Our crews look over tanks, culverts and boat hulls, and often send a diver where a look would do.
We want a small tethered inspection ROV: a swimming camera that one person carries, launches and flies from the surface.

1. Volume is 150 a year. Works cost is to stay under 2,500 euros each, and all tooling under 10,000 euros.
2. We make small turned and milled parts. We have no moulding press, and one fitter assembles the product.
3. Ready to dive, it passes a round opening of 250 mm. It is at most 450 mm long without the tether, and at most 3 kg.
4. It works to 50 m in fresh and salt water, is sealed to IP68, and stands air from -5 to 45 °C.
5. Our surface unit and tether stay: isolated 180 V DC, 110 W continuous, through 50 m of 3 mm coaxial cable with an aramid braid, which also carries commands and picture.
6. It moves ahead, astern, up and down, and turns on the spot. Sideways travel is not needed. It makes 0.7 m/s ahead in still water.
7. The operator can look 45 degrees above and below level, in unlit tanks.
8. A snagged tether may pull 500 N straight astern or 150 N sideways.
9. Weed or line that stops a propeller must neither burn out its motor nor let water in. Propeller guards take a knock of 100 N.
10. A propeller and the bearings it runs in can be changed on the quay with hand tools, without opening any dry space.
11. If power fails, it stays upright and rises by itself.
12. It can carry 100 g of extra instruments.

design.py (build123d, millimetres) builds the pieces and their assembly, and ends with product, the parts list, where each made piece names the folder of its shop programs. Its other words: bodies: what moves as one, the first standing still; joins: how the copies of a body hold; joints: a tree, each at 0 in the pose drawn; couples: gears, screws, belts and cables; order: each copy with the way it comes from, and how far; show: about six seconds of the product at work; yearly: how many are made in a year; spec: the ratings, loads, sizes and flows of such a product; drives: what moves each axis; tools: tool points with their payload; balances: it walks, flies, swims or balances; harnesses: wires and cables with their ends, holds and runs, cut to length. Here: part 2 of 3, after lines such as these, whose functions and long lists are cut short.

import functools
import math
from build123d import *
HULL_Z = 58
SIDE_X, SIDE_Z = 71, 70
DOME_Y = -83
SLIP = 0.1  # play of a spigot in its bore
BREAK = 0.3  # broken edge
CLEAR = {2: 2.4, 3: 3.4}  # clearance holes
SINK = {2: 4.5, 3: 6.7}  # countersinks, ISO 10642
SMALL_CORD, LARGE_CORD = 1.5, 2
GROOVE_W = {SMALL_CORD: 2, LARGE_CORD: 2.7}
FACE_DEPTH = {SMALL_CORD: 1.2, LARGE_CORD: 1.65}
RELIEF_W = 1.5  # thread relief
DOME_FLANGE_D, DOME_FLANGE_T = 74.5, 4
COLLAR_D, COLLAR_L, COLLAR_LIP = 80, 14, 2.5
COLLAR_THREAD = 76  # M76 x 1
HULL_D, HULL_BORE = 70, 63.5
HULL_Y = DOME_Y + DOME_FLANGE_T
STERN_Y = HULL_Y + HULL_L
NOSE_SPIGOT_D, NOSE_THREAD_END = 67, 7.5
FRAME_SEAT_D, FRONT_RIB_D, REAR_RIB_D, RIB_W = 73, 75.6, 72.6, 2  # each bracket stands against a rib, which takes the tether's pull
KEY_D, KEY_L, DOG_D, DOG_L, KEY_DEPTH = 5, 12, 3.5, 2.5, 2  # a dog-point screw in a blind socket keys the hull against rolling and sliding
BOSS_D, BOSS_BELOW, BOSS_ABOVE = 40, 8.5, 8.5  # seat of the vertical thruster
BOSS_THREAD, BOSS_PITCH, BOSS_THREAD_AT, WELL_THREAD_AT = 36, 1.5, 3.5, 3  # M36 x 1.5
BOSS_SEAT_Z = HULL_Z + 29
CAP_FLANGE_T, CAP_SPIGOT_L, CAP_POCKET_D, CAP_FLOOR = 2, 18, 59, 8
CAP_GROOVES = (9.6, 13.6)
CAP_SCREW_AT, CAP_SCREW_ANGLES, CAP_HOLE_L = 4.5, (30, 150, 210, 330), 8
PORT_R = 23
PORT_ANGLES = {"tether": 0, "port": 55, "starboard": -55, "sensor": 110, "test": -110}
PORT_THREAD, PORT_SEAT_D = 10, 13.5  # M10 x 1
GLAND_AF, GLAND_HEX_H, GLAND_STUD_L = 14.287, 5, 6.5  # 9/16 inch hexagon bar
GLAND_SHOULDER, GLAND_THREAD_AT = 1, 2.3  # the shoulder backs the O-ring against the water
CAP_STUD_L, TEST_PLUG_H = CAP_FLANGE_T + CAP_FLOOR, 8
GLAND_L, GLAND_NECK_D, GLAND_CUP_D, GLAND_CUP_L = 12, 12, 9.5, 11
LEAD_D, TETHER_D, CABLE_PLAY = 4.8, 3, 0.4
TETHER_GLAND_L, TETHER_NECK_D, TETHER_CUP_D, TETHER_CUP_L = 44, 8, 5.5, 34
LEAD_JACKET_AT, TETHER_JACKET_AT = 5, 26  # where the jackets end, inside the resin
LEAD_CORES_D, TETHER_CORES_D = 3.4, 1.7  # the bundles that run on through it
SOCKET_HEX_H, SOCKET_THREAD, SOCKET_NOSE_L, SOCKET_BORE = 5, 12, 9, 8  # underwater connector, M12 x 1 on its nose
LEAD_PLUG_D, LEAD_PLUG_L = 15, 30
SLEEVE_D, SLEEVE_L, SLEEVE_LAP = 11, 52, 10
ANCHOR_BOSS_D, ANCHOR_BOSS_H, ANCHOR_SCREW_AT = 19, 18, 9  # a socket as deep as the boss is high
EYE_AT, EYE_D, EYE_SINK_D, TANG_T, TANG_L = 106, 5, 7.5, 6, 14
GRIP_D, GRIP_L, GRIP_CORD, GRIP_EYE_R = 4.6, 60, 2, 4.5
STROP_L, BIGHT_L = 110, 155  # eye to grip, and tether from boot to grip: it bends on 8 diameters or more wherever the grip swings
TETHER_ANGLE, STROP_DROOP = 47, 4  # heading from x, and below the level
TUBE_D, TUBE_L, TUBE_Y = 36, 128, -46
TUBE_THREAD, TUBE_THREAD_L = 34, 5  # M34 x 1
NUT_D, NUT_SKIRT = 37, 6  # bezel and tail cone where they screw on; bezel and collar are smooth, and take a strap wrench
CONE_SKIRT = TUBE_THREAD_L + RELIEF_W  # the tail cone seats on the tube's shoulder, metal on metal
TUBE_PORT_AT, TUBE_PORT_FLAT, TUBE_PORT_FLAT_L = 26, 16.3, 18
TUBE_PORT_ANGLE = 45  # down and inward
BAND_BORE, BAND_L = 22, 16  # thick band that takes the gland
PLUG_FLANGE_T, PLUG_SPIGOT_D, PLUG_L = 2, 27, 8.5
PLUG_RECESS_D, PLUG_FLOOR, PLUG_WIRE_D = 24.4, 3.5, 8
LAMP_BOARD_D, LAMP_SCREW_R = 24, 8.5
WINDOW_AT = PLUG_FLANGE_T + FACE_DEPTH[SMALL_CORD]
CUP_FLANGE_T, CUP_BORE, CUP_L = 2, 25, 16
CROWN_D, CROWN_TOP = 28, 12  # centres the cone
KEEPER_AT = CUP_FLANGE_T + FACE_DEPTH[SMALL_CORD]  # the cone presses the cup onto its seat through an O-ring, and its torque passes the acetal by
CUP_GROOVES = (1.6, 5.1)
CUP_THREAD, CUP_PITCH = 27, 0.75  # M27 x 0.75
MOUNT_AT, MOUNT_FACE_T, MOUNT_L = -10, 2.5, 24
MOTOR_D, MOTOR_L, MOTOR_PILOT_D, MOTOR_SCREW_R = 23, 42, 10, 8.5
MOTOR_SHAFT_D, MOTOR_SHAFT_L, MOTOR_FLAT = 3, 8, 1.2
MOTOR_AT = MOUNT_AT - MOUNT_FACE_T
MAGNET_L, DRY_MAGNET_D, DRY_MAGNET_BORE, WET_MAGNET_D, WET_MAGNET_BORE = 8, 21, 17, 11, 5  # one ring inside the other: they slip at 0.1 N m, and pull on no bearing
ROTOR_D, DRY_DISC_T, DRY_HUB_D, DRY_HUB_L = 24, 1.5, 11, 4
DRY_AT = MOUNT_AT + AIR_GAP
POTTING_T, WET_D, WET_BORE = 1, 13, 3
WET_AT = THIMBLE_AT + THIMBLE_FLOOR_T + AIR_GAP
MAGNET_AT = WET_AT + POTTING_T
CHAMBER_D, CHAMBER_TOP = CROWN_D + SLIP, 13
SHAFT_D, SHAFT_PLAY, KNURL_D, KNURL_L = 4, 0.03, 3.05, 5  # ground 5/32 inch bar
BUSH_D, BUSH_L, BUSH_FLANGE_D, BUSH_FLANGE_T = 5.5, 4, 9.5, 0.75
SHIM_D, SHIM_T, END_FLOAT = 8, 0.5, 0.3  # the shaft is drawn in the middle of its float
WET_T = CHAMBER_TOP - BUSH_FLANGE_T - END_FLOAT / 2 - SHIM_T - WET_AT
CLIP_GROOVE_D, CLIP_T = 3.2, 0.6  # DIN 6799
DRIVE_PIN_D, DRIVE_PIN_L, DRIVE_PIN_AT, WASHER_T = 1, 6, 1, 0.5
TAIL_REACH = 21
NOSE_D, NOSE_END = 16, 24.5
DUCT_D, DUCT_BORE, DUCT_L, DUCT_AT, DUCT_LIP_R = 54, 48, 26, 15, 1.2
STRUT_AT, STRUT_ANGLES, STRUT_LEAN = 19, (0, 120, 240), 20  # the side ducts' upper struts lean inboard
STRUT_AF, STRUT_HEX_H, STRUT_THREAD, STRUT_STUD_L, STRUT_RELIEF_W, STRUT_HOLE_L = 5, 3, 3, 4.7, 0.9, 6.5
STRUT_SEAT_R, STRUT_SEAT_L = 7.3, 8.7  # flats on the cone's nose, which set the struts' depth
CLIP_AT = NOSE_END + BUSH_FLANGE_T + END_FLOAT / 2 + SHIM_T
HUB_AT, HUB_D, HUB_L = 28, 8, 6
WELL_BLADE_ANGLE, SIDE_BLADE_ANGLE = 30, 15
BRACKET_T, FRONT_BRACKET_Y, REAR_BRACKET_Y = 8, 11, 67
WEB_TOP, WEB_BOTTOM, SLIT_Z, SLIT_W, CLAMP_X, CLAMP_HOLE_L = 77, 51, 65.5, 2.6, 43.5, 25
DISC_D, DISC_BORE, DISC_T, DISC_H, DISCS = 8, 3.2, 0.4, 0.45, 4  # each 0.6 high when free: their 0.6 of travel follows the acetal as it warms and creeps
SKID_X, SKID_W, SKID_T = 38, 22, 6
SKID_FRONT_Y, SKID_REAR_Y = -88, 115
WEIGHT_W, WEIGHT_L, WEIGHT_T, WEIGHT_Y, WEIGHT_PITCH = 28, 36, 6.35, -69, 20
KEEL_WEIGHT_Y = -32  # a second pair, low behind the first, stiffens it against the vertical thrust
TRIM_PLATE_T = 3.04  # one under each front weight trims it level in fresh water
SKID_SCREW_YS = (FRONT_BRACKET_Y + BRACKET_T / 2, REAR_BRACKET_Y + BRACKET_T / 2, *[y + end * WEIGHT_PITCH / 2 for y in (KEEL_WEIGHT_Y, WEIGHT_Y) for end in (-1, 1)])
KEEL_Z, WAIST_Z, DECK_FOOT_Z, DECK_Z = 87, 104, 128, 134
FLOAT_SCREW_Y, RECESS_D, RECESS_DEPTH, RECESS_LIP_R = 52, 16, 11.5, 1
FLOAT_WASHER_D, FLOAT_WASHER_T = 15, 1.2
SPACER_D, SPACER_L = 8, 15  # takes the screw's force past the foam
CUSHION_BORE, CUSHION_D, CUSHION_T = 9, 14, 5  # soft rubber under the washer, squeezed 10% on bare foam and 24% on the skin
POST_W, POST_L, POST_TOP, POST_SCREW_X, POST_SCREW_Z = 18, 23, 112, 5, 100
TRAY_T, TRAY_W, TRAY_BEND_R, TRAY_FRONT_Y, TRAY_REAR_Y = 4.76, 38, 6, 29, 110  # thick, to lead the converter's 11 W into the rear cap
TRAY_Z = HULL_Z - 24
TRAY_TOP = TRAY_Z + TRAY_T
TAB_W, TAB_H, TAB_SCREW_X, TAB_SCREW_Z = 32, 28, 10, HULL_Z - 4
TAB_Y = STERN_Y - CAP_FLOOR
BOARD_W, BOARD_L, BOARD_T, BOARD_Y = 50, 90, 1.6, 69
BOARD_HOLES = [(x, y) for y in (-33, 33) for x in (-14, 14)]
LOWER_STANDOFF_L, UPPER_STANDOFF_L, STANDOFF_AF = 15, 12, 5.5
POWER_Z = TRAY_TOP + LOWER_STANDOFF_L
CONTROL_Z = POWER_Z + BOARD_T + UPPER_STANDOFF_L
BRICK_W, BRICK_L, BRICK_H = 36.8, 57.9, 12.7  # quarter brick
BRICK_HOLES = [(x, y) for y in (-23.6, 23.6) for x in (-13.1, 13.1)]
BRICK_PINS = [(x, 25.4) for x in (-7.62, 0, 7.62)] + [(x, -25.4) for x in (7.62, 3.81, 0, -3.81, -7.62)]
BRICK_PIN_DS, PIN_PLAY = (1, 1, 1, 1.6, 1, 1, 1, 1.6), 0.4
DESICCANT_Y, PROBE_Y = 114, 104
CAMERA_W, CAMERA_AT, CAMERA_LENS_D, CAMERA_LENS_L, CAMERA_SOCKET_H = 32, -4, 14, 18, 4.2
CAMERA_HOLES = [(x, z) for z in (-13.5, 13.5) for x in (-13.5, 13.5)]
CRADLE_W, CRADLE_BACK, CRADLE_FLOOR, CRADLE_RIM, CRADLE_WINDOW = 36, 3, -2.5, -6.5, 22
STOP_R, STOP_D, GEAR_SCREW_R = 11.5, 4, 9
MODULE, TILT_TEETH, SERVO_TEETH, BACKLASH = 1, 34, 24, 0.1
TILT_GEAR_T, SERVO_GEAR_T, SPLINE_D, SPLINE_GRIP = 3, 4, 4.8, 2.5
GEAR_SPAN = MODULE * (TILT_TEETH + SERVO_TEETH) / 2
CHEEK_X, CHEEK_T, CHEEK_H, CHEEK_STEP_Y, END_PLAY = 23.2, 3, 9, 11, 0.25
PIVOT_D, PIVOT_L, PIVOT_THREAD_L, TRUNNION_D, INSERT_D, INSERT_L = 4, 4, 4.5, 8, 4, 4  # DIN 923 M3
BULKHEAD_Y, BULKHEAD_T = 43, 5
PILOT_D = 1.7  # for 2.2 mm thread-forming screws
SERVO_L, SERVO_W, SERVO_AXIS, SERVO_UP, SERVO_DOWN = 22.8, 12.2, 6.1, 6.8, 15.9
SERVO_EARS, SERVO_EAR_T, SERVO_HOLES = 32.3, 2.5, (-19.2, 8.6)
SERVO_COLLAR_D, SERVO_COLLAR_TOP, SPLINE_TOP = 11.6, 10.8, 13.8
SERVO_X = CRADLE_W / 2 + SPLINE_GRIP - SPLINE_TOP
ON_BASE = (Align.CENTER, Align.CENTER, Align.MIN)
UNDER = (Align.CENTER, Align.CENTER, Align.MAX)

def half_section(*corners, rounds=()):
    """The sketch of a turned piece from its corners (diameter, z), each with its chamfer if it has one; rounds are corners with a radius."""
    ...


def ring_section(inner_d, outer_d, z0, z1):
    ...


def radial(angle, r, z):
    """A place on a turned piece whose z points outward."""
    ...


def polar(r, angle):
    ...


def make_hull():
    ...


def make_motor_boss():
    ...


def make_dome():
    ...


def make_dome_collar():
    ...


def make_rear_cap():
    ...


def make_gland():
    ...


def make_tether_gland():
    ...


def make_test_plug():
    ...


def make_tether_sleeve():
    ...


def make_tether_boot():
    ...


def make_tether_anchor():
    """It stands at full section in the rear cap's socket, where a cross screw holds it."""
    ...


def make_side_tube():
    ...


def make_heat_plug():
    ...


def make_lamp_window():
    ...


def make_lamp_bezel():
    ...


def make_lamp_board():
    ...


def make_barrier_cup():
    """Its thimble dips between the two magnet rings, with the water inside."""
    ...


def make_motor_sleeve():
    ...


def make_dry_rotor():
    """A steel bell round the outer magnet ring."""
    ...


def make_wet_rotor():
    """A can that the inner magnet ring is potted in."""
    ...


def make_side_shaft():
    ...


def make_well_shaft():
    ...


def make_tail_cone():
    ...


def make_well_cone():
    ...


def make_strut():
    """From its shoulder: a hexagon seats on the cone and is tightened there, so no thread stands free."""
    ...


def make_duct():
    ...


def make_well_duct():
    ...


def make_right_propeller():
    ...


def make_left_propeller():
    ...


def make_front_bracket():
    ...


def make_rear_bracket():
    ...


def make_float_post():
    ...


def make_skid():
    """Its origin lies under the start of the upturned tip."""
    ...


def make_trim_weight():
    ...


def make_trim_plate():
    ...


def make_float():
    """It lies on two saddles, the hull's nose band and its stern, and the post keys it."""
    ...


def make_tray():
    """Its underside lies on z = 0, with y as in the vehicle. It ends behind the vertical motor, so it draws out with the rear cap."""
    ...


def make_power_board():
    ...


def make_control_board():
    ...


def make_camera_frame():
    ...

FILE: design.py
def make_camera_cradle():
    with BuildPart() as cradle:
        with BuildSketch(Plane.XZ.offset(-CRADLE_BACK)):
            RectangleRounded(CRADLE_W, CRADLE_W, 4)
            RectangleRounded(CRADLE_WINDOW, CRADLE_WINDOW, 3, mode=Mode.SUBTRACT)
        extrude(amount=CRADLE_BACK - CRADLE_RIM)
        with BuildSketch(Plane.XZ.offset(-CRADLE_FLOOR)):
            RectangleRounded(CAMERA_W + 0.8, CAMERA_W + 0.8, 2.4)
        extrude(amount=CRADLE_FLOOR - CRADLE_RIM, mode=Mode.SUBTRACT)
        with Locations(*[Location((x, CRADLE_FLOOR, z), (90, 0, 0)) for x, z in CAMERA_HOLES]):
            Cylinder(2.2, CRADLE_FLOOR - CAMERA_AT, align=ON_BASE)
            Hole(PILOT_D / 2)
        with Locations(radial(180, CRADLE_W / 2, 0)):
            Cylinder(TRUNNION_D / 2, CHEEK_X - END_PLAY - CRADLE_W / 2, align=ON_BASE)
        with Locations(*[radial(180, CRADLE_W / 2, side * STOP_R) for side in (1, -1)]):  # tabs that meet the cheek 5 degrees past the travel
            Cylinder(STOP_D / 2, CHEEK_X + 2 - CRADLE_W / 2, align=ON_BASE)
        with Locations(radial(180, CHEEK_X - END_PLAY, 0)):
            Hole(INSERT_D / 2, INSERT_L + 2)
        with Locations(radial(0, CRADLE_W / 2, 0)):
            Hole(CLEAR[3] / 2, CRADLE_W / 4)  # clears the pivot screw's tip
        with Locations(*[radial(0, CRADLE_W / 2, side * GEAR_SCREW_R) for side in (1, -1)]):
            Hole(PILOT_D / 2, (CRADLE_W - CRADLE_WINDOW) / 2 + 1)
    return cradle.part


def gear_outline(teeth):
    """Involute teeth of 20 degrees, the first on +x."""
    pitch_r, pressure = MODULE * teeth / 2, math.radians(20)
    base_r, root_r, tip_r = pitch_r * math.cos(pressure), pitch_r - 1.25 * MODULE, pitch_r + MODULE

    def half_tooth(r):
        slope = math.acos(min(base_r / r, 1))
        return math.degrees((math.pi * MODULE / 2 - BACKLASH) / (2 * pitch_r) + math.tan(pressure) - pressure - math.tan(slope) + slope)

    flank = (base_r, pitch_r, tip_r)
    with BuildSketch() as outline:
        with BuildLine():
            for k in range(teeth):
                middle, following = 360 * k / teeth, 360 * (k + 1) / teeth
                for side in (-1, 1):
                    ThreePointArc(*[polar(r, middle + side * half_tooth(r)) for r in flank])
                Line(polar(tip_r, middle - half_tooth(tip_r)), polar(tip_r, middle + half_tooth(tip_r)))
                foot = half_tooth(base_r)
                Polyline(polar(base_r, middle + foot), polar(root_r, middle + foot), polar(root_r, following - foot), polar(base_r, following - foot))
        make_face()
    return outline.sketch


def make_tilt_gear():
    with BuildPart() as gear:
        extrude(gear_outline(TILT_TEETH), TILT_GEAR_T)
        Cylinder(TRUNNION_D / 2, CHEEK_X - END_PLAY - CRADLE_W / 2, align=ON_BASE)
        Hole(3 / 2)
        with PolarLocations(GEAR_SCREW_R, 2):
            Hole(CLEAR[2] / 2)
    return gear.part


def make_servo_gear():
    with BuildPart() as gear:
        extrude(gear_outline(SERVO_TEETH), SERVO_GEAR_T)
        Hole(SPLINE_D / 2 - 0.05, SPLINE_GRIP)  # the spline cuts its own teeth here
        Hole(CLEAR[2] / 2)
    return gear.part


# Bought parts

def ring(bore, outside, length):
    with BuildPart() as part:
        revolve(ring_section(bore, outside, 0, length), Axis.Z)
    return part.part


def o_ring(bore, cord):
    with BuildPart() as part:
        Torus((bore + cord) / 2, cord / 2)
    return part.part


def screw(d, length, head, key=0.0, slots=0):
    """A screw whose head has these corners (diameter, z), with a hexagon socket, a slot or a cross."""
    top = head[-1][1]
    with BuildPart() as part:
        revolve(half_section((0, -length), (d, -length, 0.12 * d), *head, (0, top)), Axis.Z)
        with BuildSketch(Plane.XY.offset(top)):
            if key:
                RegularPolygon(key / 2, 6, major_radius=False)
            for k in range(slots):
                Rectangle(d * (3 if slots == 1 else 1), 0.24 * d, rotation=90 * k)
        extrude(amount=-0.35 * d, mode=Mode.SUBTRACT)
    return part.part


def cap_screw(length):
    return screw(3, length, [(3, 0), (5.5, 0), (5.5, 3, 0.25)], key=2.5)


def sunk_screw(d, length):
    return screw(d, length, [(d, (d - SINK[d]) / 2), (SINK[d], 0)], key={2: 1.3, 3: 2}[d])


def hexagon(across, height, bore=0.0):
    with BuildPart() as part:
        with BuildSketch():
            RegularPolygon(across / 2, 6, major_radius=False)
            if bore:
                Circle(bore / 2, mode=Mode.SUBTRACT)
        extrude(amount=height)
    return part.part


def make_lock_nut():
    with BuildPart() as nut:
        add(hexagon(5.5, 2.4, 3))
        revolve(half_section((3, 2.4), (5.2, 2.4), (5.2, 4, 0.4), (3, 4)), Axis.Z)
    return nut.part


def make_key_screw():
    """From the tip of its dog point."""
    with BuildPart() as key:
        revolve(half_section((0, 0), (DOG_D, 0, 0.2), (DOG_D, DOG_L), (KEY_D, DOG_L, 0.5), (KEY_D, KEY_L, 0.5), (0, KEY_L)), Axis.Z)
        with BuildSketch(Plane.XY.offset(KEY_L)):
            RegularPolygon(2.5 / 2, 6, major_radius=False)
        extrude(amount=-3, mode=Mode.SUBTRACT)
    return key.part


def make_clamp_spring():
    """Disc springs in series, as fitted."""
    dish = DISC_H - DISC_T
    with BuildPart() as stack:
        for k in range(DISCS):
            revolve(half_section((DISC_BORE, k * DISC_H), (DISC_D, k * DISC_H + dish * (k == 0), 0.1),
                                 (DISC_D, (k + 1) * DISC_H - dish * (k == DISCS - 1), 0.1), (DISC_BORE, (k + 1) * DISC_H)), Axis.Z)
    return stack.part


def make_e_clip():
    with BuildPart() as clip:
        with BuildSketch():
            Circle(3.5)
            Circle(CLIP_GROOVE_D / 2, mode=Mode.SUBTRACT)
            Rectangle(4, 2.8, align=(Align.MIN, Align.CENTER), mode=Mode.SUBTRACT)
        extrude(amount=CLIP_T)
    return clip.part


def standoff_body(length):
    with BuildPart() as body:
        Cylinder(0.59 * STANDOFF_AF, length, align=ON_BASE)
        chamfer(body.edges().filter_by(GeomType.CIRCLE), 0.08 * STANDOFF_AF)
        with BuildSketch():
            RegularPolygon(STANDOFF_AF / 2, 6, major_radius=False, rotation=30)
        extrude(amount=length, mode=Mode.INTERSECT)
    return body.part


def make_lower_standoff():
    with BuildPart() as standoff:
        add(standoff_body(LOWER_STANDOFF_L))
        Hole(3 / 2)
    return standoff.part


def make_upper_standoff():
    with BuildPart() as standoff:
        add(standoff_body(UPPER_STANDOFF_L))
        revolve(half_section((0, 0), (2.35, 0), (2.35, -0.75), (3, -0.75), (3, -6, BREAK), (0, -6)), Axis.Z)
        with Locations((0, 0, UPPER_STANDOFF_L)):
            Cylinder(3 / 2, 6, align=UNDER, mode=Mode.SUBTRACT)
    return standoff.part


def make_bush():
    with BuildPart() as bush:
        revolve(half_section((SHAFT_D, BUSH_FLANGE_T - BUSH_L), (BUSH_D, BUSH_FLANGE_T - BUSH_L, BREAK), (BUSH_D, 0), (BUSH_FLANGE_D, 0),
                             (BUSH_FLANGE_D, BUSH_FLANGE_T), (SHAFT_D, BUSH_FLANGE_T)), Axis.Z)
    return bush.part


def make_motor_stator():
    bore, pilot = MOTOR_SHAFT_D + 0.04, MOTOR_PILOT_D - 0.04
    with BuildPart() as stator:
        revolve(half_section((0, -MOTOR_L), (MOTOR_D, -MOTOR_L, 1), (MOTOR_D, 0, 0.4), (pilot, 0), (pilot, 1.5, BREAK), (bore, 1.5),
                             (bore, -5), (18, -5), (18, 9 - MOTOR_L), (bore, 9 - MOTOR_L), (bore, 2 - MOTOR_L), (0, 2 - MOTOR_L)), Axis.Z)
        with PolarLocations(MOTOR_SCREW_R, 3):
            Hole(2 / 2, 4.2)
    return stator.part


def make_motor_rotor():
    shaft = MOTOR_SHAFT_D - 0.02
    with BuildPart() as rotor:
        revolve(half_section((0, MOTOR_SHAFT_L), (shaft, MOTOR_SHAFT_L, BREAK), (shaft, -5.1), (5, -5.1), (5, -6), (17.4, -6), (17.4, 10 - MOTOR_L),
                             (5, 10 - MOTOR_L), (5, 9.1 - MOTOR_L), (shaft, 9.1 - MOTOR_L), (shaft, 3 - MOTOR_L), (0, 3 - MOTOR_L)), Axis.Z)
        with Locations((MOTOR_FLAT + 1, 0, 2.5)):
            Box(2, MOTOR_SHAFT_D, MOTOR_SHAFT_L, align=ON_BASE, mode=Mode.SUBTRACT)
    return rotor.part


def make_servo_case():
    middle = SERVO_AXIS - SERVO_L / 2
    with BuildPart() as case:
        with Locations((middle, 0, -SERVO_DOWN)):
            Box(SERVO_L, SERVO_W, SERVO_UP + SERVO_DOWN, align=ON_BASE)
        fillet(case.edges().filter_by(Axis.Z), 0.6)
        with BuildSketch():
            with Locations((middle, 0)):
                RectangleRounded(SERVO_EARS, SERVO_W, 1)
            with Locations(*[(x, 0) for x in SERVO_HOLES]):
                Circle(CLEAR[2] / 2, mode=Mode.SUBTRACT)
        extrude(amount=SERVO_EAR_T)
        Cylinder(SERVO_COLLAR_D / 2, SERVO_COLLAR_TOP, align=ON_BASE)
        with Locations((-6.6, 0)):
            Cylinder(2.8, SERVO_COLLAR_TOP, align=ON_BASE)
        with Locations((0, 0, SERVO_COLLAR_TOP)):
            Hole(SPLINE_D / 2 + 0.05, 2)
    return case.part


def make_servo_output():
    with BuildPart() as output:
        with Locations((0, 0, SPLINE_TOP)):
            Cylinder(SPLINE_D / 2, SPLINE_TOP - SERVO_COLLAR_TOP + 2, align=UNDER)
            with PolarLocations(SPLINE_D / 2, 21):
                Box(0.48, 0.3, 2.6, align=UNDER, mode=Mode.SUBTRACT)
            Hole(2 / 2, 4.2)
    return output.part


def make_camera():
    """A 32 mm board camera with an M12 x 0.5 lens, looking along +z from the back of its board."""
    with BuildPart() as camera:
        with BuildSketch():
            RectangleRounded(CAMERA_W, CAMERA_W, 2)
            with Locations(*CAMERA_HOLES):
                Circle(CLEAR[2] / 2, mode=Mode.SUBTRACT)
        extrude(amount=BOARD_T)
        Box(16, 16, BOARD_T + 4, align=ON_BASE)
        front = BOARD_T + CAMERA_LENS_L
        revolve(half_section((0, 1), (CAMERA_LENS_D, 1), (CAMERA_LENS_D, 11), (12, 11), (12, front - 4), (CAMERA_LENS_D, front - 4),
                             (CAMERA_LENS_D, front, 0.5), (10, front), (7, front - 1), (0, front - 1)), Axis.Z)
        Box(7, 3.6, CAMERA_SOCKET_H, align=UNDER)  # socket
    return camera.part


def make_converter():
    with BuildPart() as brick:
        Box(BRICK_W, BRICK_L, BRICK_H, align=ON_BASE)
        fillet(brick.edges().filter_by(Axis.Z), 2)
        for place, d in zip(BRICK_PINS, BRICK_PIN_DS):
            with Locations(place):
                Cylinder(d / 2, LOWER_STANDOFF_L + BOARD_T + 1, align=ON_BASE)
        with Locations(*BRICK_HOLES):
            Hole(3 / 2, 6)
    return brick.part


def make_depth_sensor():
    with BuildPart() as sensor:
        add(hexagon(14, 6))
        Cylinder(PORT_THREAD / 2, CAP_FLANGE_T + CAP_FLOOR, align=UNDER)
        with Locations((0, 0, 6)):
            Hole(1.6, 2)
    return sensor.part


def make_lead_socket():
    with BuildPart() as socket:
        add(hexagon(14, SOCKET_HEX_H))
        Cylinder(PORT_THREAD / 2, CAP_STUD_L, align=UNDER)
        revolve(ring_section(SOCKET_BORE, SOCKET_THREAD, SOCKET_HEX_H, SOCKET_HEX_H + SOCKET_NOSE_L), Axis.Z)
    return socket.part


def make_lead_plug():
    """Contact insert, locking sleeve and moulded bend relief, from the floor of its socket."""
    insert = SOCKET_BORE - SLIP
    with BuildPart() as plug:
        revolve(half_section((0, 0.5), (insert, 0.5, BREAK), (insert, SOCKET_NOSE_L), (SOCKET_THREAD, SOCKET_NOSE_L), (SOCKET_THREAD, 2), (LEAD_PLUG_D, 2, BREAK),
                             (LEAD_PLUG_D, 14, 1), (11, 14), (11, 20), (7, LEAD_PLUG_L), (0, LEAD_PLUG_L)), Axis.Z)
    return plug.part


def make_tether_grip():
    """Soft eye, strop and braided stocking, from the middle of the anchor's eye."""
    mouth, middle = Plane(GRIP_AT, x_dir=DOWN, z_dir=TETHER_WAY), Vector(0, GRIP_EYE_R, 0)
    throat, foot = middle + Vector(0, *polar(GRIP_EYE_R, -35)), mouth.from_local_coords((GRIP_D / 2, GRIP_D / 4, 3))
    with BuildPart() as grip:
        with BuildSketch(mouth):
            Circle(GRIP_D / 2)
        extrude(amount=GRIP_L)
        with BuildSketch(Plane(throat, z_dir=foot - throat)):
            Circle(0.45 * GRIP_CORD)
        extrude(amount=(foot - throat).length)
        with Locations(middle):
            Torus(GRIP_EYE_R, GRIP_CORD / 2, rotation=(0, 90, 0))
        with Locations(mouth):
            Cylinder(TETHER_D / 2, GRIP_L, align=ON_BASE, mode=Mode.SUBTRACT)
    return grip.part


def make_rotor_potting():
    """It covers the magnet's end and fills its bore, right round the shaft's tip."""
    seat, tip = POTTING_T + MAGNET_L, WET_T - KNURL_L
    with BuildPart() as resin:
        revolve(half_section(
            (0, 0), (WET_MAGNET_D + SLIP, 0), (WET_MAGNET_D + SLIP, POTTING_T), (WET_MAGNET_BORE, POTTING_T), (WET_MAGNET_BORE, seat),
            (KNURL_D, seat), (KNURL_D, tip, BREAK), (0, tip)), Axis.Z)
    return resin.part


def make_gland_potting():
    """A water block: the jacket ends in the resin, and beyond it each core is bared, filled with solder and potted apart. Their ways are drawn as one bore"""
    floor, stud_bore = GLAND_L - GLAND_CUP_L, LEAD_D + CABLE_PLAY
    with BuildPart() as resin:
        revolve(half_section((LEAD_CORES_D, -GLAND_STUD_L), (stud_bore, -GLAND_STUD_L), (stud_bore, floor), (GLAND_CUP_D, floor), (GLAND_CUP_D, GLAND_L),
                             (LEAD_D, GLAND_L), (LEAD_D, LEAD_JACKET_AT), (LEAD_CORES_D, LEAD_JACKET_AT)), Axis.Z)
    return resin.part


def make_tether_potting():
    """A water block: jacket, braid and dielectric end in the resin, which bonds to the bare, solder-filled joints of two wires, set 5 mm apart. Their ways are drawn as one bore"""
    floor = TETHER_GLAND_L - TETHER_CUP_L
    with BuildPart() as resin:
        revolve(half_section((TETHER_CORES_D, floor), (TETHER_CUP_D, floor), (TETHER_CUP_D, TETHER_GLAND_L),
                             (TETHER_D, TETHER_GLAND_L), (TETHER_D, TETHER_JACKET_AT), (TETHER_CORES_D, TETHER_JACKET_AT)), Axis.Z)
    return resin.part


def pad(width, length, height):
    with BuildPart() as part:
        Box(width, length, height, align=ON_BASE)
        fillet(part.edges().filter_by(Axis.X), height / 4)
    return part.part


# Places

def facing(origin, z_dir, x_dir=(0, 0, 1)):
    return Plane(origin, x_dir=x_dir, z_dir=z_dir).location


AFT, AHEAD, UP, DOWN, PORT, STARBOARD = (0, 1, 0), (0, -1, 0), (0, 0, 1), (0, 0, -1), (1, 0, 0), (-1, 0, 0)
SIDES = (1, -1)  # port, starboard
OVER = Rot(180, 0, 0)
GLAND_WAYS = [(-side * polar(1, TUBE_PORT_ANGLE)[0], 0, -polar(1, TUBE_PORT_ANGLE)[1]) for side in SIDES]
TUBES = [facing((side * SIDE_X, TUBE_Y, SIDE_Z), AFT, way) for side, way in zip(SIDES, GLAND_WAYS)]
TUBE_PORTS = [tube * radial(0, TUBE_PORT_FLAT, TUBE_PORT_AT) for tube in TUBES]
LAMPS = [facing((side * SIDE_X, TUBE_Y, SIDE_Z), AHEAD, PORT) for side in SIDES]
THRUSTERS = [facing((side * SIDE_X, TUBE_Y + TUBE_L, SIDE_Z), AFT) * Rot(0, 0, -side * STRUT_LEAN) for side in SIDES] + [Pos(0, 0, BOSS_SEAT_Z)]
NOSES = [seat * Pos(0, 0, reach) for seat, reach in zip(THRUSTERS, (TAIL_REACH, TAIL_REACH, 0))]
BLADE_TURNS = [Rot(0, 0, angle) for angle in (-SIDE_BLADE_ANGLE, SIDE_BLADE_ANGLE, WELL_BLADE_ANGLE)]
SPINDLES = [seat * turn for seat, turn in zip(THRUSTERS, BLADE_TURNS)]
HUBS = [nose * turn * Pos(0, 0, HUB_AT) for nose, turn in zip(NOSES, BLADE_TURNS)]
STERN = facing((0, STERN_Y, HULL_Z), AFT)
CAP_PORTS = {name: STERN * Pos(*polar(PORT_R, angle), CAP_FLANGE_T) for name, angle in PORT_ANGLES.items()}
SOCKETS = [CAP_PORTS["port"], CAP_PORTS["starboard"]]
ANCHOR = STERN * Pos(0, 0, CAP_FLANGE_T)
EYE = Pos(0, STERN_Y + CAP_FLANGE_T + EYE_AT, HULL_Z)
TETHER_WAY = (*polar(1, TETHER_ANGLE), 0)
GRIP_AT = (Rot(0, 0, TETHER_ANGLE) * Rot(0, STROP_DROOP, 0) * Pos(STROP_L, 0, 0)).position
GRIP = EYE * facing(GRIP_AT, TETHER_WAY)
BOW = facing((0, DOME_Y, HULL_Z), AHEAD)
HEAD = Pos(0, DOME_Y, HULL_Z)
TILT_GEAR = facing((CRADLE_W / 2, DOME_Y, HULL_Z), PORT)
SERVO = facing((SERVO_X, DOME_Y + GEAR_SPAN, HULL_Z), PORT)


def lift(z):
    return Pos(0, 0, z)


def in_groove(below, cord):
    return lift(-below - GROOVE_W[cord] / 2)


def way_of(place):
    """Where a place's z points."""
    return [round(v, 4) for v in place.z_axis.direction]


def spot(place, x=0.0, y=0.0, z=0.0):
    return [round(v, 2) for v in (place * Pos(x, y, z)).position]


if __name__ == "__main__":
    side_tube, heat_plug, lamp_board, lamp_window, lamp_bezel = make_side_tube(), make_heat_plug(), make_lamp_board(), make_lamp_window(), make_lamp_bezel()
    barrier_cup, motor_sleeve, motor_stator, motor_rotor = make_barrier_cup(), make_motor_sleeve(), make_motor_stator(), make_motor_rotor()
    dry_rotor, wet_rotor, side_shaft, tail_cone, strut, duct = make_dry_rotor(), make_wet_rotor(), make_side_shaft(), make_tail_cone(), make_strut(), make_duct()
    lead_gland, skid, trim_weight, bush, e_clip, lock_nut = make_gland(), make_skid(), make_trim_weight(), make_bush(), make_e_clip(), make_lock_nut()
    lower_standoff, upper_standoff, trim_plate = make_lower_standoff(), make_upper_standoff(), make_trim_plate()
    shim, washer_m3, lead_socket, lead_plug = ring(SHAFT_D + SLIP, SHIM_D, SHIM_T), ring(3.2, 7, WASHER_T), make_lead_socket(), make_lead_plug()
    dry_magnet, wet_magnet = ring(DRY_MAGNET_BORE, DRY_MAGNET_D, MAGNET_L), ring(WET_MAGNET_BORE, WET_MAGNET_D, MAGNET_L)
    rotor_potting, gland_potting, drive_pin = make_rotor_potting(), make_gland_potting(), ring(0, DRIVE_PIN_D, DRIVE_PIN_L)
    tube_seal, cone_seal, cap_seal, port_seal = o_ring(27, SMALL_CORD), o_ring(CROWN_D, SMALL_CORD), o_ring(62, LARGE_CORD), o_ring(PORT_THREAD, SMALL_CORD)
    sunk_m2, sunk_m3, trim_screw = sunk_screw(2, 6), sunk_screw(3, 12), sunk_screw(3, 16)
    clamp_screw, post_screw, clamp_spring = cap_screw(25), cap_screw(16), make_clamp_spring()
    button_m3, long_button_m3, tray_screw = (screw(3, length, [(3, 0), (5.7, 0), (5.7, 0.3), (4.6, 1.05), (2.6, 1.65)], key=2) for length in (6, 8, 10))
    pan_m2, duct_screw = (screw(2, length, [(2, 0), (4, 0), (4, 0.8), (2.6, 1.6)], slots=2) for length in (5, 8))
    tapping, long_tapping = (screw(2.2, length, [(2.2, 0), (4.2, 0), (4.2, 1), (2.8, 1.8)], slots=2) for length in (6.5, 9.5))
    set_screw = screw(2.5, 4, [(2.5, 0)], key=1.3)
    pivot_screw = screw(3, PIVOT_THREAD_L, [(3, 0), (PIVOT_D, 0), (PIVOT_D, PIVOT_L), (7, PIVOT_L), (7, PIVOT_L + 1.8, BREAK)], slots=1)
    assembly = Compound(children=[
        facing((0, HULL_Y, HULL_Z), AFT) * make_hull(),  # Hull-1
        THRUSTERS[2] * make_motor_boss(),  # Motor boss-1
        BOW * make_dome(),  # Dome-1
        BOW * make_dome_collar(),  # Dome collar-1
        BOW * lift(-DOME_FLANGE_T - FACE_DEPTH[LARGE_CORD] / 2) * o_ring(NOSE_SPIGOT_D, LARGE_CORD),  # Dome O-ring-1
        STERN * make_rear_cap(),  # Rear cap-1
        *[STERN * in_groove(below, LARGE_CORD) * cap_seal for below in CAP_GROOVES],  # Cap O-ring
        *[STERN * radial(a, HULL_D / 2, -CAP_SCREW_AT) * long_button_m3 for a in CAP_SCREW_ANGLES],  # Cap screw
        *[port * lead_gland for port in TUBE_PORTS],  # Gland
        *[port * gland_potting for port in TUBE_PORTS],  # Gland potting
        *[port * lead_socket for port in SOCKETS],  # Lead socket
        *[port * lift(SOCKET_HEX_H) * lead_plug for port in SOCKETS],  # Lead plug
        *[port * lift(-FACE_DEPTH[SMALL_CORD] / 2) * port_seal for port in [*TUBE_PORTS, *CAP_PORTS.values()]],  # Port O-ring
        CAP_PORTS["tether"] * make_tether_gland(),  # Tether gland-1
        CAP_PORTS["tether"] * make_tether_potting(),  # Tether potting-1
        CAP_PORTS["tether"] * lift(TETHER_GLAND_L - SLEEVE_LAP) * make_tether_sleeve(),  # Tether sleeve-1
        CAP_PORTS["tether"] * lift(TETHER_GLAND_L) * make_tether_boot(),  # Tether boot-1
        ANCHOR * make_tether_anchor(),  # Tether anchor-1
        ANCHOR * radial(180, ANCHOR_BOSS_D / 2, ANCHOR_SCREW_AT) * cap_screw(20),  # Anchor screw-1
        EYE * make_tether_grip(),  # Tether grip-1
        CAP_PORTS["sensor"] * make_depth_sensor(),  # Depth sensor-1
        CAP_PORTS["test"] * make_test_plug(),  # Test plug-1
        lift(TRAY_Z) * make_tray(),  # Tray-1
        *[facing((side * TAB_SCREW_X, TAB_Y - TRAY_T, TAB_SCREW_Z), AHEAD) * tray_screw for side in SIDES],  # Tray screw
        Pos(0, BOARD_Y, TRAY_TOP) * make_converter(),  # Converter-1
        *[Pos(x, BOARD_Y + y, TRAY_Z) * OVER * tray_screw for x, y in BRICK_HOLES + BOARD_HOLES],  # Tray screw
        *[Pos(x, BOARD_Y + y, TRAY_TOP) * lower_standoff for x, y in BOARD_HOLES],  # Lower standoff
        Pos(0, BOARD_Y, POWER_Z) * make_power_board(),  # Power board-1
        *[Pos(x, BOARD_Y + y, POWER_Z + BOARD_T) * upper_standoff for x, y in BOARD_HOLES],  # Upper standoff
        Pos(0, BOARD_Y, CONTROL_Z) * make_control_board(),  # Control board-1
        *[Pos(x, BOARD_Y + y, CONTROL_Z + BOARD_T) * button_m3 for x, y in BOARD_HOLES],  # Board screw
        Pos(3, DESICCANT_Y, TRAY_TOP) * pad(30, 13, 7),  # Desiccant bag-1
        Pos(0, PROBE_Y, TRAY_Z) * OVER * pad(8, 12, 5),  # Leak probe-1
        HEAD * make_camera_frame(),  # Camera frame-1

        BOW * lift(-BULKHEAD_Y - BULKHEAD_T / 2) * o_ring(60, SMALL_CORD),  # Frame O-ring-1
        SERVO * make_servo_case(),  # Servo case-1
        SERVO * make_servo_output(),  # Servo output-1
        *[SERVO * Pos(x, 0, SERVO_EAR_T) * long_tapping for x in SERVO_HOLES],  # Servo screw
        SERVO * lift(SPLINE_TOP - SPLINE_GRIP) * make_servo_gear(),  # Servo gear-1
        SERVO * lift(SPLINE_TOP - SPLINE_GRIP + SERVO_GEAR_T) * pan_m2,  # Servo gear screw-1
        HEAD * make_camera_cradle(),  # Camera cradle-1
        facing((0, DOME_Y + CAMERA_AT, HULL_Z), AHEAD, PORT) * make_camera(),  # Camera-1
        *[facing((x, DOME_Y + CAMERA_AT - BOARD_T, HULL_Z + z), AHEAD) * tapping for x, z in CAMERA_HOLES],  # Cradle screw
        TILT_GEAR * make_tilt_gear(),  # Tilt gear-1
        *[TILT_GEAR * Pos(side * GEAR_SCREW_R, 0, TILT_GEAR_T) * long_tapping for side in SIDES],  # Tilt gear screw
        HEAD * radial(180, CHEEK_X - END_PLAY, 0) * ring(3, INSERT_D, -INSERT_L),  # Pivot insert-1
        *[HEAD * radial(a, CHEEK_X - END_PLAY, 0) * pivot_screw for a in (0, 180)],  # Pivot screw
        facing((0, FRONT_BRACKET_Y, 0), AHEAD, PORT) * make_front_bracket(),  # Front bracket-1
        facing((0, REAR_BRACKET_Y, 0), AHEAD, PORT) * make_rear_bracket(),  # Rear bracket-1
        *[Pos(side * CLAMP_X, y, WEB_TOP) * washer_m3 for y in SKID_SCREW_YS[:2] for side in SIDES],  # Clamp washer
        *[Pos(side * CLAMP_X, y, WEB_TOP + WASHER_T) * clamp_spring for y in SKID_SCREW_YS[:2] for side in SIDES],  # Clamp spring
        *[Pos(side * CLAMP_X, y, WEB_TOP + WASHER_T + DISCS * DISC_H) * clamp_screw for y in SKID_SCREW_YS[:2] for side in SIDES],  # Clamp screw
        Pos(0, SKID_SCREW_YS[0], HULL_Z - FRAME_SEAT_D / 2 + KEY_DEPTH) * OVER * make_key_screw(),  # Key screw-1
        *[tube * side_tube for tube in TUBES],  # Side tube
        *[lamp * heat_plug for lamp in LAMPS],  # Heat plug
        *[lamp * lift(-PLUG_L - 1) * ring(6, PLUG_WIRE_D, PLUG_L - PLUG_FLOOR + 0.5) for lamp in LAMPS],  # Lamp grommet
        *[lamp * lift(-PLUG_FLOOR) * lamp_board for lamp in LAMPS],  # Lamp board
        *[lamp * Pos(side * LAMP_SCREW_R, 0, BOARD_T - PLUG_FLOOR) * pan_m2 for lamp in LAMPS for side in SIDES],  # Lamp screw
        *[lamp * in_groove(CUP_GROOVES[0], SMALL_CORD) * tube_seal for lamp in LAMPS],  # Plug O-ring
        *[lamp * lift(WINDOW_AT - FACE_DEPTH[SMALL_CORD] / 2) * tube_seal for lamp in LAMPS],  # Window O-ring
        *[lamp * lift(WINDOW_AT) * lamp_window for lamp in LAMPS],  # Lamp window
        *[lamp * lamp_bezel for lamp in LAMPS],  # Lamp bezel
        *[seat * barrier_cup for seat in THRUSTERS],  # Barrier cup
        *[seat * in_groove(below, SMALL_CORD) * tube_seal for seat in THRUSTERS for below in CUP_GROOVES],  # Cup O-ring
        *[seat * lift(KEEPER_AT - FACE_DEPTH[SMALL_CORD] / 2) * cone_seal for seat in THRUSTERS],  # Cone O-ring
        *[seat * lift(MOUNT_AT) * motor_sleeve for seat in THRUSTERS],  # Motor sleeve
        *[seat * lift(MOTOR_AT) * motor_stator for seat in THRUSTERS],  # Motor stator
        *[seat * Pos(*polar(MOTOR_SCREW_R, 120 * k), MOUNT_AT) * sunk_m2 for seat in THRUSTERS for k in range(3)],  # Motor screw
        *[spindle * lift(MOTOR_AT) * motor_rotor for spindle in SPINDLES],  # Motor rotor
        *[spindle * lift(DRY_AT) * dry_rotor for spindle in SPINDLES],  # Dry rotor
        *[spindle * radial(0, MOTOR_FLAT + 4, DRY_AT + DRY_HUB_L / 2) * set_screw for spindle in SPINDLES],  # Rotor set screw
        *[spindle * lift(MAGNET_AT) * dry_magnet for spindle in SPINDLES],  # Dry magnet
        *[spindle * lift(WET_AT) * wet_rotor for spindle in SPINDLES],  # Wet rotor
        *[spindle * lift(MAGNET_AT) * wet_magnet for spindle in SPINDLES],  # Wet magnet
        *[spindle * lift(WET_AT) * rotor_potting for spindle in SPINDLES],  # Rotor potting
        *[spindle * side_shaft for spindle in SPINDLES[:2]],  # Side shaft
        SPINDLES[2] * make_well_shaft(),  # Well shaft-1
        *[seat * tail_cone for seat in THRUSTERS[:2]],  # Tail cone
        THRUSTERS[2] * make_well_cone(),  # Well cone-1
        *[place * bush for seat, nose in zip(THRUSTERS, NOSES) for place in (seat * lift(CHAMBER_TOP) * OVER, nose * lift(NOSE_END))],  # Bush
        *[place * shim for seat, nose in zip(THRUSTERS, NOSES) for place in (seat * lift(WET_AT + WET_T), nose * lift(CLIP_AT - SHIM_T))],  # Thrust washer
        *[nose * lift(CLIP_AT) * e_clip for nose in NOSES],  # Shaft clip
        *[hub * make_right_propeller() for hub in (HUBS[0], HUBS[2])],  # Right propeller
        HUBS[1] * make_left_propeller(),  # Left propeller-1
        *[hub * lift(z) * washer_m3 for hub in HUBS for z in (-WASHER_T, HUB_L)],  # Hub washer
        *[hub * radial(0, -DRIVE_PIN_L / 2, DRIVE_PIN_AT) * drive_pin for hub in HUBS],  # Drive pin
        *[hub * lift(HUB_L + WASHER_T) * lock_nut for hub in HUBS],  # Shaft nut
        *[nose * radial(a, STRUT_SEAT_R, STRUT_AT) * strut for nose in NOSES for a in STRUT_ANGLES],  # Strut
        *[nose * lift(DUCT_AT) * duct for nose in NOSES[:2]],  # Duct
        *[nose * radial(a, DUCT_D / 2, STRUT_AT) * duct_screw for nose in NOSES[:2] for a in STRUT_ANGLES],  # Duct screw
        NOSES[2] * lift(DUCT_AT) * make_well_duct(),  # Well duct-1
        *[NOSES[2] * radial(a, DUCT_D / 2, STRUT_AT) * sunk_m2 for a in STRUT_ANGLES],  # Well duct screw
        *[Pos(side * SKID_X, SKID_FRONT_Y, 0) * skid for side in SIDES],  # Skid
        *[Pos(side * SKID_X, WEIGHT_Y, SKID_T) * trim_plate for side in SIDES],  # Trim plate
        *[Pos(side * SKID_X, WEIGHT_Y, SKID_T + TRIM_PLATE_T) * trim_weight for side in SIDES],  # Trim weight
        *[Pos(side * SKID_X, KEEL_WEIGHT_Y, SKID_T) * trim_weight for side in SIDES],  # Trim weight
        *[Pos(side * SKID_X, y, 0) * OVER * sunk_m3 for y in SKID_SCREW_YS[:4] for side in SIDES],  # Skid screw
        *[Pos(side * SKID_X, y, 0) * OVER * trim_screw for y in SKID_SCREW_YS[4:] for side in SIDES],  # Trim screw
        Pos(0, REAR_BRACKET_Y, POST_TOP) * make_float_post(),  # Float post-1
        *[facing((side * POST_SCREW_X, REAR_BRACKET_Y + BRACKET_T, POST_SCREW_Z), AFT) * post_screw for side in SIDES],  # Post screw
        Pos(0, 0, 0) * make_float(),  # Float-1
        Pos(0, FLOAT_SCREW_Y, POST_TOP) * ring(5.3, SPACER_D, SPACER_L),  # Float spacer-1
        Pos(0, FLOAT_SCREW_Y, DECK_Z - RECESS_DEPTH) * ring(CUSHION_BORE, CUSHION_D, CUSHION_T),  # Float cushion-1
        Pos(0, FLOAT_SCREW_Y, POST_TOP + SPACER_L) * ring(5.3, FLOAT_WASHER_D, FLOAT_WASHER_T),  # Float washer-1
        Location((0, FLOAT_SCREW_Y, POST_TOP + SPACER_L + FLOAT_WASHER_T), (0, 0, 120)) * screw(5, 30, [(5, 0), (9.5, 0), (9.5, 3, 1)], slots=1),  # Float screw-1
    ])


# Parts list

ALUMINIUM, STAINLESS, ACETAL = "aluminium 6061-T6", "stainless steel 316", "acetal (POM)"
GREY, SILVER = "#7f888c anodised aluminium", "#c9cdd3 anodised aluminium"
MOTOR = "brushed DC motor 23 x 42, 24 V 20 W, 30 mN m at 5000 rpm, ball bearings, suppression capacitors"
SERVO_UNIT = "hobby servo micro 9 g, plastic gears, 0.15 N m"


def thread(male, d, pitch, z0, z1, x=0.0, y=0.0):
    return {"male": male, "d": d, "pitch": pitch, "from": [x, y, z0], "to": [x, y, z1]}


def made(name, material, finish, *threads):
    return {name: {"folder": name.lower().replace(" ", "_"), "material": material, "finish": finish, **({"threads": list(threads)} if threads else {})}}


def stainless(size):
    return {"bought": size, "material": STAINLESS, "finish": "stainless steel"}


def nitrile(size):
    return {"bought": f"ORING {size}", "material": "rubber NBR"}


def potting(resin, grams):
    return {"bought": f"{resin} potting resin", "material": f"{resin} resin", "finish": "black plastic", "grams": grams}


def magnet_ring(size, grams):
    return {"bought": f"ring magnet {size}, 6 radial poles, neodymium N35SH", "material": "neodymium", "finish": "chrome", "grams": grams}


def copies(name, first, last=None):
    return [f"{name}-{k}" for k in range(first, (last or first) + 1)]


def share(name, unit, each):
    """The copies that belong to one of several like units."""
    return copies(name, each * (unit - 1) + 1, each * unit)


def strut_threads(z):
    return [{"male": False, "d": STRUT_THREAD, "pitch": 0.5, "from": [*polar(STRUT_SEAT_R, a), z], "to": [*polar(BUSH_D / 2, a), z]} for a in STRUT_ANGLES]


gland_thread, cap_stud_thread = (thread(True, PORT_THREAD, 1, -GLAND_THREAD_AT, -length) for length in (GLAND_STUD_L, CAP_STUD_L))
pieces = {
    **made("Float", "foam", "#f2cc0c paint"),  # rigid closed-cell polyurethane, sealed with epoxy and painted gloss
    **made("Float post", ACETAL, "grey plastic"),
    **made("Hull", ALUMINIUM, SILVER, thread(True, COLLAR_THREAD, 1, FACE_DEPTH[LARGE_CORD], NOSE_THREAD_END)),
    **made("Motor boss", ALUMINIUM, SILVER, thread(False, BOSS_THREAD, BOSS_PITCH, BOSS_ABOVE, BOSS_THREAD_AT)),
    **made("Dome", "acrylic", "clear"),
    **made("Dome collar", ALUMINIUM, SILVER, thread(False, COLLAR_THREAD, 1, COLLAR_LIP - COLLAR_L, -DOME_FLANGE_T)),
    **made("Rear cap", ALUMINIUM, SILVER, *[thread(False, PORT_THREAD, 1, CAP_FLANGE_T - FACE_DEPTH[SMALL_CORD], -CAP_FLOOR, *polar(PORT_R, a)) for a in PORT_ANGLES.values()]),
    **made("Gland", ALUMINIUM, GREY, gland_thread),
    **made("Tether gland", ALUMINIUM, GREY, cap_stud_thread),
    **made("Test plug", ALUMINIUM, GREY, cap_stud_thread),
    **made("Tether sleeve", "TPU", "#c8324a plastic"),
    **made("Tether boot", "TPU", "#d4d6b0 plastic"),
    **made("Tether anchor", ALUMINIUM, "#2c5fae anodised aluminium"),
    **made("Tray", "aluminium 1050-H14", "aluminium"),  # with heat-conducting paste under the converter and behind the tab
    **made("Power board", "FR4", "green"),
    **made("Control board", "FR4", "green"),
    **made("Lamp board", "FR4", "white"),
    **made("Camera frame", "PA12", "black plastic"),
    **made("Camera cradle", "PA12", "black plastic"),
    **made("Tilt gear", ACETAL, "black plastic"),
    **made("Servo gear", ACETAL, "black plastic"),
    **made("Front bracket", ACETAL, "#8a909c plastic"),
    **made("Rear bracket", ACETAL, "#8a909c plastic"),
    **made("Side tube", ALUMINIUM, GREY, thread(True, TUBE_THREAD, 1, 0, TUBE_THREAD_L), thread(True, TUBE_THREAD, 1, TUBE_L, TUBE_L - TUBE_THREAD_L),
           {"male": False, "d": PORT_THREAD, "pitch": 1, "from": [TUBE_PORT_FLAT - FACE_DEPTH[SMALL_CORD], 0, TUBE_PORT_AT], "to": [BAND_BORE / 2 - 1, 0, TUBE_PORT_AT]}),
    **made("Heat plug", ALUMINIUM, SILVER),
    **made("Lamp window", "acrylic", "clear"),
    **made("Lamp bezel", ALUMINIUM, SILVER, thread(False, TUBE_THREAD, 1, -NUT_SKIRT, 0)),
    **made("Barrier cup", ACETAL, "black plastic", thread(False, CUP_THREAD, CUP_PITCH, -CUP_L, MOUNT_AT - 1.2)),
    **made("Motor sleeve", ALUMINIUM, "aluminium", thread(True, CUP_THREAD, CUP_PITCH, 0, RELIEF_W - CUP_L - MOUNT_AT)),  # with heat-conducting paste in its bore and on its land
    **made("Dry rotor", "free-cutting steel 11SMnPb30", "zinc steel"),
    **made("Wet rotor", "PVC", "dark grey plastic"),
    **made("Side shaft", STAINLESS, "stainless steel"),
    **made("Well shaft", STAINLESS, "stainless steel"),
    **made("Tail cone", ALUMINIUM, GREY, thread(False, TUBE_THREAD, 1, -CONE_SKIRT, 0), *strut_threads(STRUT_AT + TAIL_REACH)),
    **made("Well cone", ALUMINIUM, "#26282b anodised aluminium", thread(True, BOSS_THREAD, BOSS_PITCH, WELL_THREAD_AT, BOSS_ABOVE), *strut_threads(STRUT_AT)),
    **made("Strut", STAINLESS, "stainless steel", thread(True, STRUT_THREAD, 0.5, -STRUT_STUD_L, -STRUT_RELIEF_W)),  # cold-drawn hexagon bar
    **made("Duct", ACETAL, "white plastic"),
    **made("Well duct", ACETAL, "white plastic"),
    **made("Right propeller", "PA12", "#d5cbc2 plastic"),
    **made("Left propeller", "PA12", "#d5cbc2 plastic"),
    **made("Skid", "PP", "#d9dce6 plastic"),  # a UV-stabilised grade, as is the acetal of ducts and brackets
    **made("Trim weight", STAINLESS, "stainless steel"),
    **made("Trim plate", STAINLESS, "stainless steel"),
    "Motor stator": {"bought": MOTOR, "material": "steel", "finish": "blackened steel", "grams": 68,
                     "threads": [thread(False, 2, 0.4, 0, -4.2, *polar(MOTOR_SCREW_R, 120 * k)) for k in range(3)]},
    "Motor rotor": {"bought": MOTOR, "material": "steel", "finish": "copper", "grams": 20},
    "Servo case": {"bought": SERVO_UNIT, "material": "pa6, glass-filled", "finish": "black plastic", "grams": 8.9},
    "Servo output": {"bought": SERVO_UNIT, "material": ACETAL, "finish": "white plastic", "grams": 0.1, "threads": [thread(False, 2, 0.4, SPLINE_TOP, SPLINE_TOP - 4.2)]},
    "Camera": {"bought": "analogue colour board camera 32 x 32, M12 lens, 12 V 1 W", "material": "FR4", "finish": "black plastic", "grams": 14},
    "Converter": {"bought": "isolated quarter-brick DC/DC converter, 100 to 200 V in, 24 V 150 W out, negative on/off logic, non-latching overvoltage limit", "material": "aluminium", "finish": "black plastic", "grams": 65,
                  "threads": [thread(False, 3, 0.5, 0, 6, x, y) for x, y in BRICK_HOLES]},
    "Depth sensor": {**stainless("pressure sensor 10 bar, I2C, 3.3 V, M10 x 1"), "grams": 12, "threads": [thread(True, PORT_THREAD, 1, -RELIEF_W, -CAP_FLANGE_T - CAP_FLOOR)]},
    "Leak probe": {"bought": "sponge-tipped leak probe, self-adhesive", "material": "ABS", "finish": "blue plastic", "grams": 0.5},
    "Desiccant bag": {"bought": "silica gel bag 2 g, self-adhesive", "material": "paper", "finish": "white", "grams": 2},
    "Lead socket": {**stainless("underwater bulkhead connector, 4 pins, 5 A, 30 bar, M10 x 1, with leads"), "grams": 15,
                    "threads": [thread(True, PORT_THREAD, 1, -RELIEF_W, -CAP_STUD_L), thread(True, SOCKET_THREAD, 1, SOCKET_HEX_H + 1, SOCKET_HEX_H + SOCKET_NOSE_L)]},
    "Lead plug": {"bought": "underwater cable plug, 4 pins, 5 A, 30 bar, moulded onto its cable", "material": "TPU", "finish": "black plastic", "grams": 5,
                  "threads": [thread(False, SOCKET_THREAD, 1, 2, SOCKET_NOSE_L)]},
    "Dry magnet": magnet_ring("21 x 17 x 8", 7.2),
    "Wet magnet": magnet_ring("11 x 5 x 8", 4.5),
    "Bush": {"bought": "flanged plain bush 4 x 5.5 x 4, flange 9.5, plastic, underwater grade", "material": "PPS with solid lubricant", "finish": "dark grey plastic", "grams": 0.12},
    "Thrust washer": {**stainless("shim ring DIN988 4 x 8 x 0.5"), "grams": 0.15},
    "Shaft clip": stainless("DIN6799 3.2"),
    "Shaft nut": stainless("ISO10511 M3"),
    "Hub washer": stainless("ISO7089 M3"),
    "Drive pin": stainless("ISO2338 1x6"),
    "Pivot screw": {**stainless("slotted shoulder screw DIN923 M3, shoulder 4 x 4, with a locking patch"), "grams": 1.1, "threads": [thread(True, 3, 0.5, 0, -PIVOT_THREAD_L)]},
    "Pivot insert": {"bought": "INSERT M3x4"},
    "Rotor potting": potting("epoxy", 0.3),
    "Gland potting": potting("polyurethane", 0.8),  # stays supple, and bonds to the primed jacket
    "Tether potting": potting("polyurethane", 0.7),
    "Tether grip": {"bought": "lace-on cable grip of aramid cord with a soft eye on a 110 mm strop, for 3 mm cable, 1 kN", "material": "aramid cord", "finish": "#c9c78a fabric", "grams": 1},
    "Lamp grommet": {"bought": "rubber cable sleeve 6 x 8, cut to 5.5", "material": "rubber CR", "finish": "black rubber", "grams": 0.15},
    "Dome O-ring": nitrile("67x2"),
    "Cap O-ring": nitrile("62x2"),
    "Frame O-ring": nitrile("60x1.5"),
    "Port O-ring": nitrile("10x1.5"),
    "Plug O-ring": nitrile("27x1.5"),
    "Window O-ring": nitrile("27x1.5"),
    "Cup O-ring": nitrile("27x1.5"),
    "Cone O-ring": nitrile("28x1.5"),
    "Lower standoff": {"bought": "hexagon standoff M3 x 15, female-female, 5.5 across flats, nylon", "material": "PA6", "finish": "white plastic", "grams": 0.35,
                       "threads": [thread(False, 3, 0.5, end, LOWER_STANDOFF_L / 2) for end in (0, LOWER_STANDOFF_L)]},
    "Upper standoff": {"bought": "male-female hexagon standoff M3 x 12 + 6, 5.5 across flats, nylon", "material": "PA6", "finish": "white plastic", "grams": 0.35,
                       "threads": [thread(True, 3, 0.5, -0.75, -6), thread(False, 3, 0.5, UPPER_STANDOFF_L, UPPER_STANDOFF_L - 6)]},
    # Set, motor, anchor and duct screws and the motor sleeves take thread lock; all other stainless threads that sit wet in aluminium take isolating paste.
    "Cap screw": stainless("ISO7380 M3x8"),
    "Tray screw": stainless("ISO7380 M3x10"),
    "Board screw": stainless("ISO7380 M3x6"),
    "Cradle screw": stainless("TAPPING 2.2x6.5"),
    "Tilt gear screw": stainless("TAPPING 2.2x9.5"),
    "Servo screw": stainless("TAPPING 2.2x9.5"),
    "Servo gear screw": stainless("ISO7045 M2x5"),
    "Lamp screw": stainless("ISO7045 M2x5"),
    "Motor screw": stainless("ISO10642 M2x6"),
    "Duct screw": stainless("ISO7045 M2x8"),
    "Well duct screw": stainless("ISO10642 M2x6"),
    "Skid screw": stainless("ISO10642 M3x12"),
    "Trim screw": stainless("ISO10642 M3x16"),
    "Clamp screw": stainless("ISO4762 M3x25"),
    "Clamp spring": {**stainless("disc spring washers 8 x 3.2 x 0.4, pack of 4 in series, 2.4 free, 170 N at 1.8"), "grams": 0.55},
    "Key screw": {**stainless("dog-point set screw ISO4028 M5x12, with a locking patch"), "grams": 1.3, "threads": [thread(True, KEY_D, 0.8, DOG_L, KEY_L)]},
    "Clamp washer": stainless("ISO7089 M3"),
    "Post screw": stainless("ISO4762 M3x16"),
    "Rotor set screw": stainless("ISO4026 M2.5x4"),
    "Anchor screw": stainless("ISO4762 M3x20"),
    "Float screw": {**stainless("slotted pan head screw ISO1580 M5x30"), "grams": 5.5, "threads": [thread(True, 5, 0.8, 0, -30)]},
    "Float spacer": {**stainless("spacer tube 5.3 x 8 x 15"), "grams": 3.4},
    "Float cushion": {"bought": "rubber washer 9 x 14 x 5, 40 Shore A", "material": "rubber EPDM", "finish": "black rubber", "grams": 0.5},
    "Float washer": {**stainless("large washer ISO7093 M5"), "grams": 1.5},
}

# Bodies, joins and order of assembly

AXES = {1: "port propeller", 2: "starboard propeller", 3: "vertical propeller"}
SHAFTS = {1: "Side shaft-1", 2: "Side shaft-2", 3: "Well shaft-1"}
CONES = {1: "Tail cone-1", 2: "Tail cone-2", 3: "Well cone-1"}
HOUSINGS = {1: "Side tube-1", 2: "Side tube-2", 3: "Motor boss-1"}
DUCTS = {1: ("Duct", 1), 2: ("Duct", 2), 3: ("Well duct", 1)}
PROPELLERS = {1: "Right propeller-1", 2: "Left propeller-1", 3: "Right propeller-2"}


def spinning(k):
    """All that turns in thruster k: the magnets lock the wet rotor to the dry one."""
    return [f"Motor rotor-{k}", f"Dry rotor-{k}", f"Rotor set screw-{k}", f"Dry magnet-{k}", f"Wet magnet-{k}", f"Wet rotor-{k}",
            f"Rotor potting-{k}", SHAFTS[k], *share("Thrust washer", k, 2), f"Shaft clip-{k}", PROPELLERS[k], *share("Hub washer", k, 2), f"Drive pin-{k}", f"Shaft nut-{k}"]


def thruster_joins(k):
    return [*[[f"{side} magnet-{k}", f"{side} rotor-{k}", "glue"] for side in ("Dry", "Wet")],
            [f"Dry magnet-{k}", f"Wet magnet-{k}", "magnet"],  # they drive through the barrier and never touch
            [f"Rotor potting-{k}", f"Wet rotor-{k}", "glue"], [SHAFTS[k], f"Wet rotor-{k}", "press"],
            *[[strut, CONES[k], "glue"] for strut in share("Strut", k, 3)],  # thread lock
            [CONES[k], HOUSINGS[k], "glue"],  # low-strength thread lock, which a spanner undoes
            *[[bush, CONES[k], "press"] for bush in share("Bush", k, 2)]]  # sold oversize, drawn as fitted


def put(what, way=None, travel=30):
    return {"put": [what] if isinstance(what, str) else what, **({"from": list(way), "travel": travel} if way else {})}


def in_place(what, how):
    return {**put(what), "in_place": how}


def against(way):
    return [-v for v in way]


def cartridge_steps(k):
    out = way_of(THRUSTERS[k - 1])
    return [{"group": f"dry rotor {k}", "steps": [put(f"Dry rotor-{k}"), put(f"Dry magnet-{k}", out)]},
            {"group": f"cartridge {k}", "steps": [
                put(f"Motor sleeve-{k}"), put([f"Motor stator-{k}", f"Motor rotor-{k}"], against(out), 50), put(share("Motor screw", k, 3), out),
                put(f"@dry rotor {k}", out), put(f"Rotor set screw-{k}", way_of(SPINDLES[k - 1] * radial(0, 0, 0))),
                put(f"Barrier cup-{k}", out), put(share("Cup O-ring", k, 2), against(out), 70)]},
            put(f"@cartridge {k}", out, 80)]


def propeller_steps(k):
    out = way_of(THRUSTERS[k - 1])
    spokes = [way_of(THRUSTERS[k - 1] * radial(a, 0, 0)) for a in STRUT_ANGLES]
    (inner_bush, outer_bush), (inner_washer, outer_washer) = share("Bush", k, 2), share("Thrust washer", k, 2)
    (seat_washer, nut_washer), (duct, n) = share("Hub washer", k, 2), DUCTS[k]
    return [{"group": f"wet rotor {k}", "steps": [
                put(f"Wet rotor-{k}"), put(SHAFTS[k], out), put(f"Wet magnet-{k}", against(out)),
                in_place(f"Rotor potting-{k}", "poured"), put(inner_washer, out, 70)]},
            {"group": f"tail {k}", "steps": [
                put(CONES[k]), put(inner_bush, against(out)), put(outer_bush, out),
                *[put(strut, way) for strut, way in zip(share("Strut", k, 3), spokes)],
                put(f"@wet rotor {k}", against(out), 80), put(outer_washer, out), put(f"Shaft clip-{k}", against(spokes[0])),
                put(seat_washer, out), put(f"Drive pin-{k}", way_of(HUBS[k - 1] * radial(0, 0, 0)), 10),
                put(PROPELLERS[k], out), put(nut_washer, out), put(f"Shaft nut-{k}", out), put(f"{duct}-{n}", out, 40),
                *[put(screw, way) for screw, way in zip(share(f"{duct} screw", n, 3), spokes)]]},
            put(f"Cone O-ring-{k}", out), put(f"@tail {k}", out, 40)]


def lamp_steps(k):
    return [{"group": f"lamp {k}", "steps": [
                put(f"Heat plug-{k}"), put(f"Plug O-ring-{k}", AFT), put(f"Lamp grommet-{k}", AFT),
                put(f"Lamp board-{k}", AHEAD), put(share("Lamp screw", k, 2), AHEAD)]},
            put(f"@lamp {k}", AHEAD), put(f"Window O-ring-{k}", AHEAD), put(f"Lamp window-{k}", AHEAD), put(f"Lamp bezel-{k}", AHEAD)]
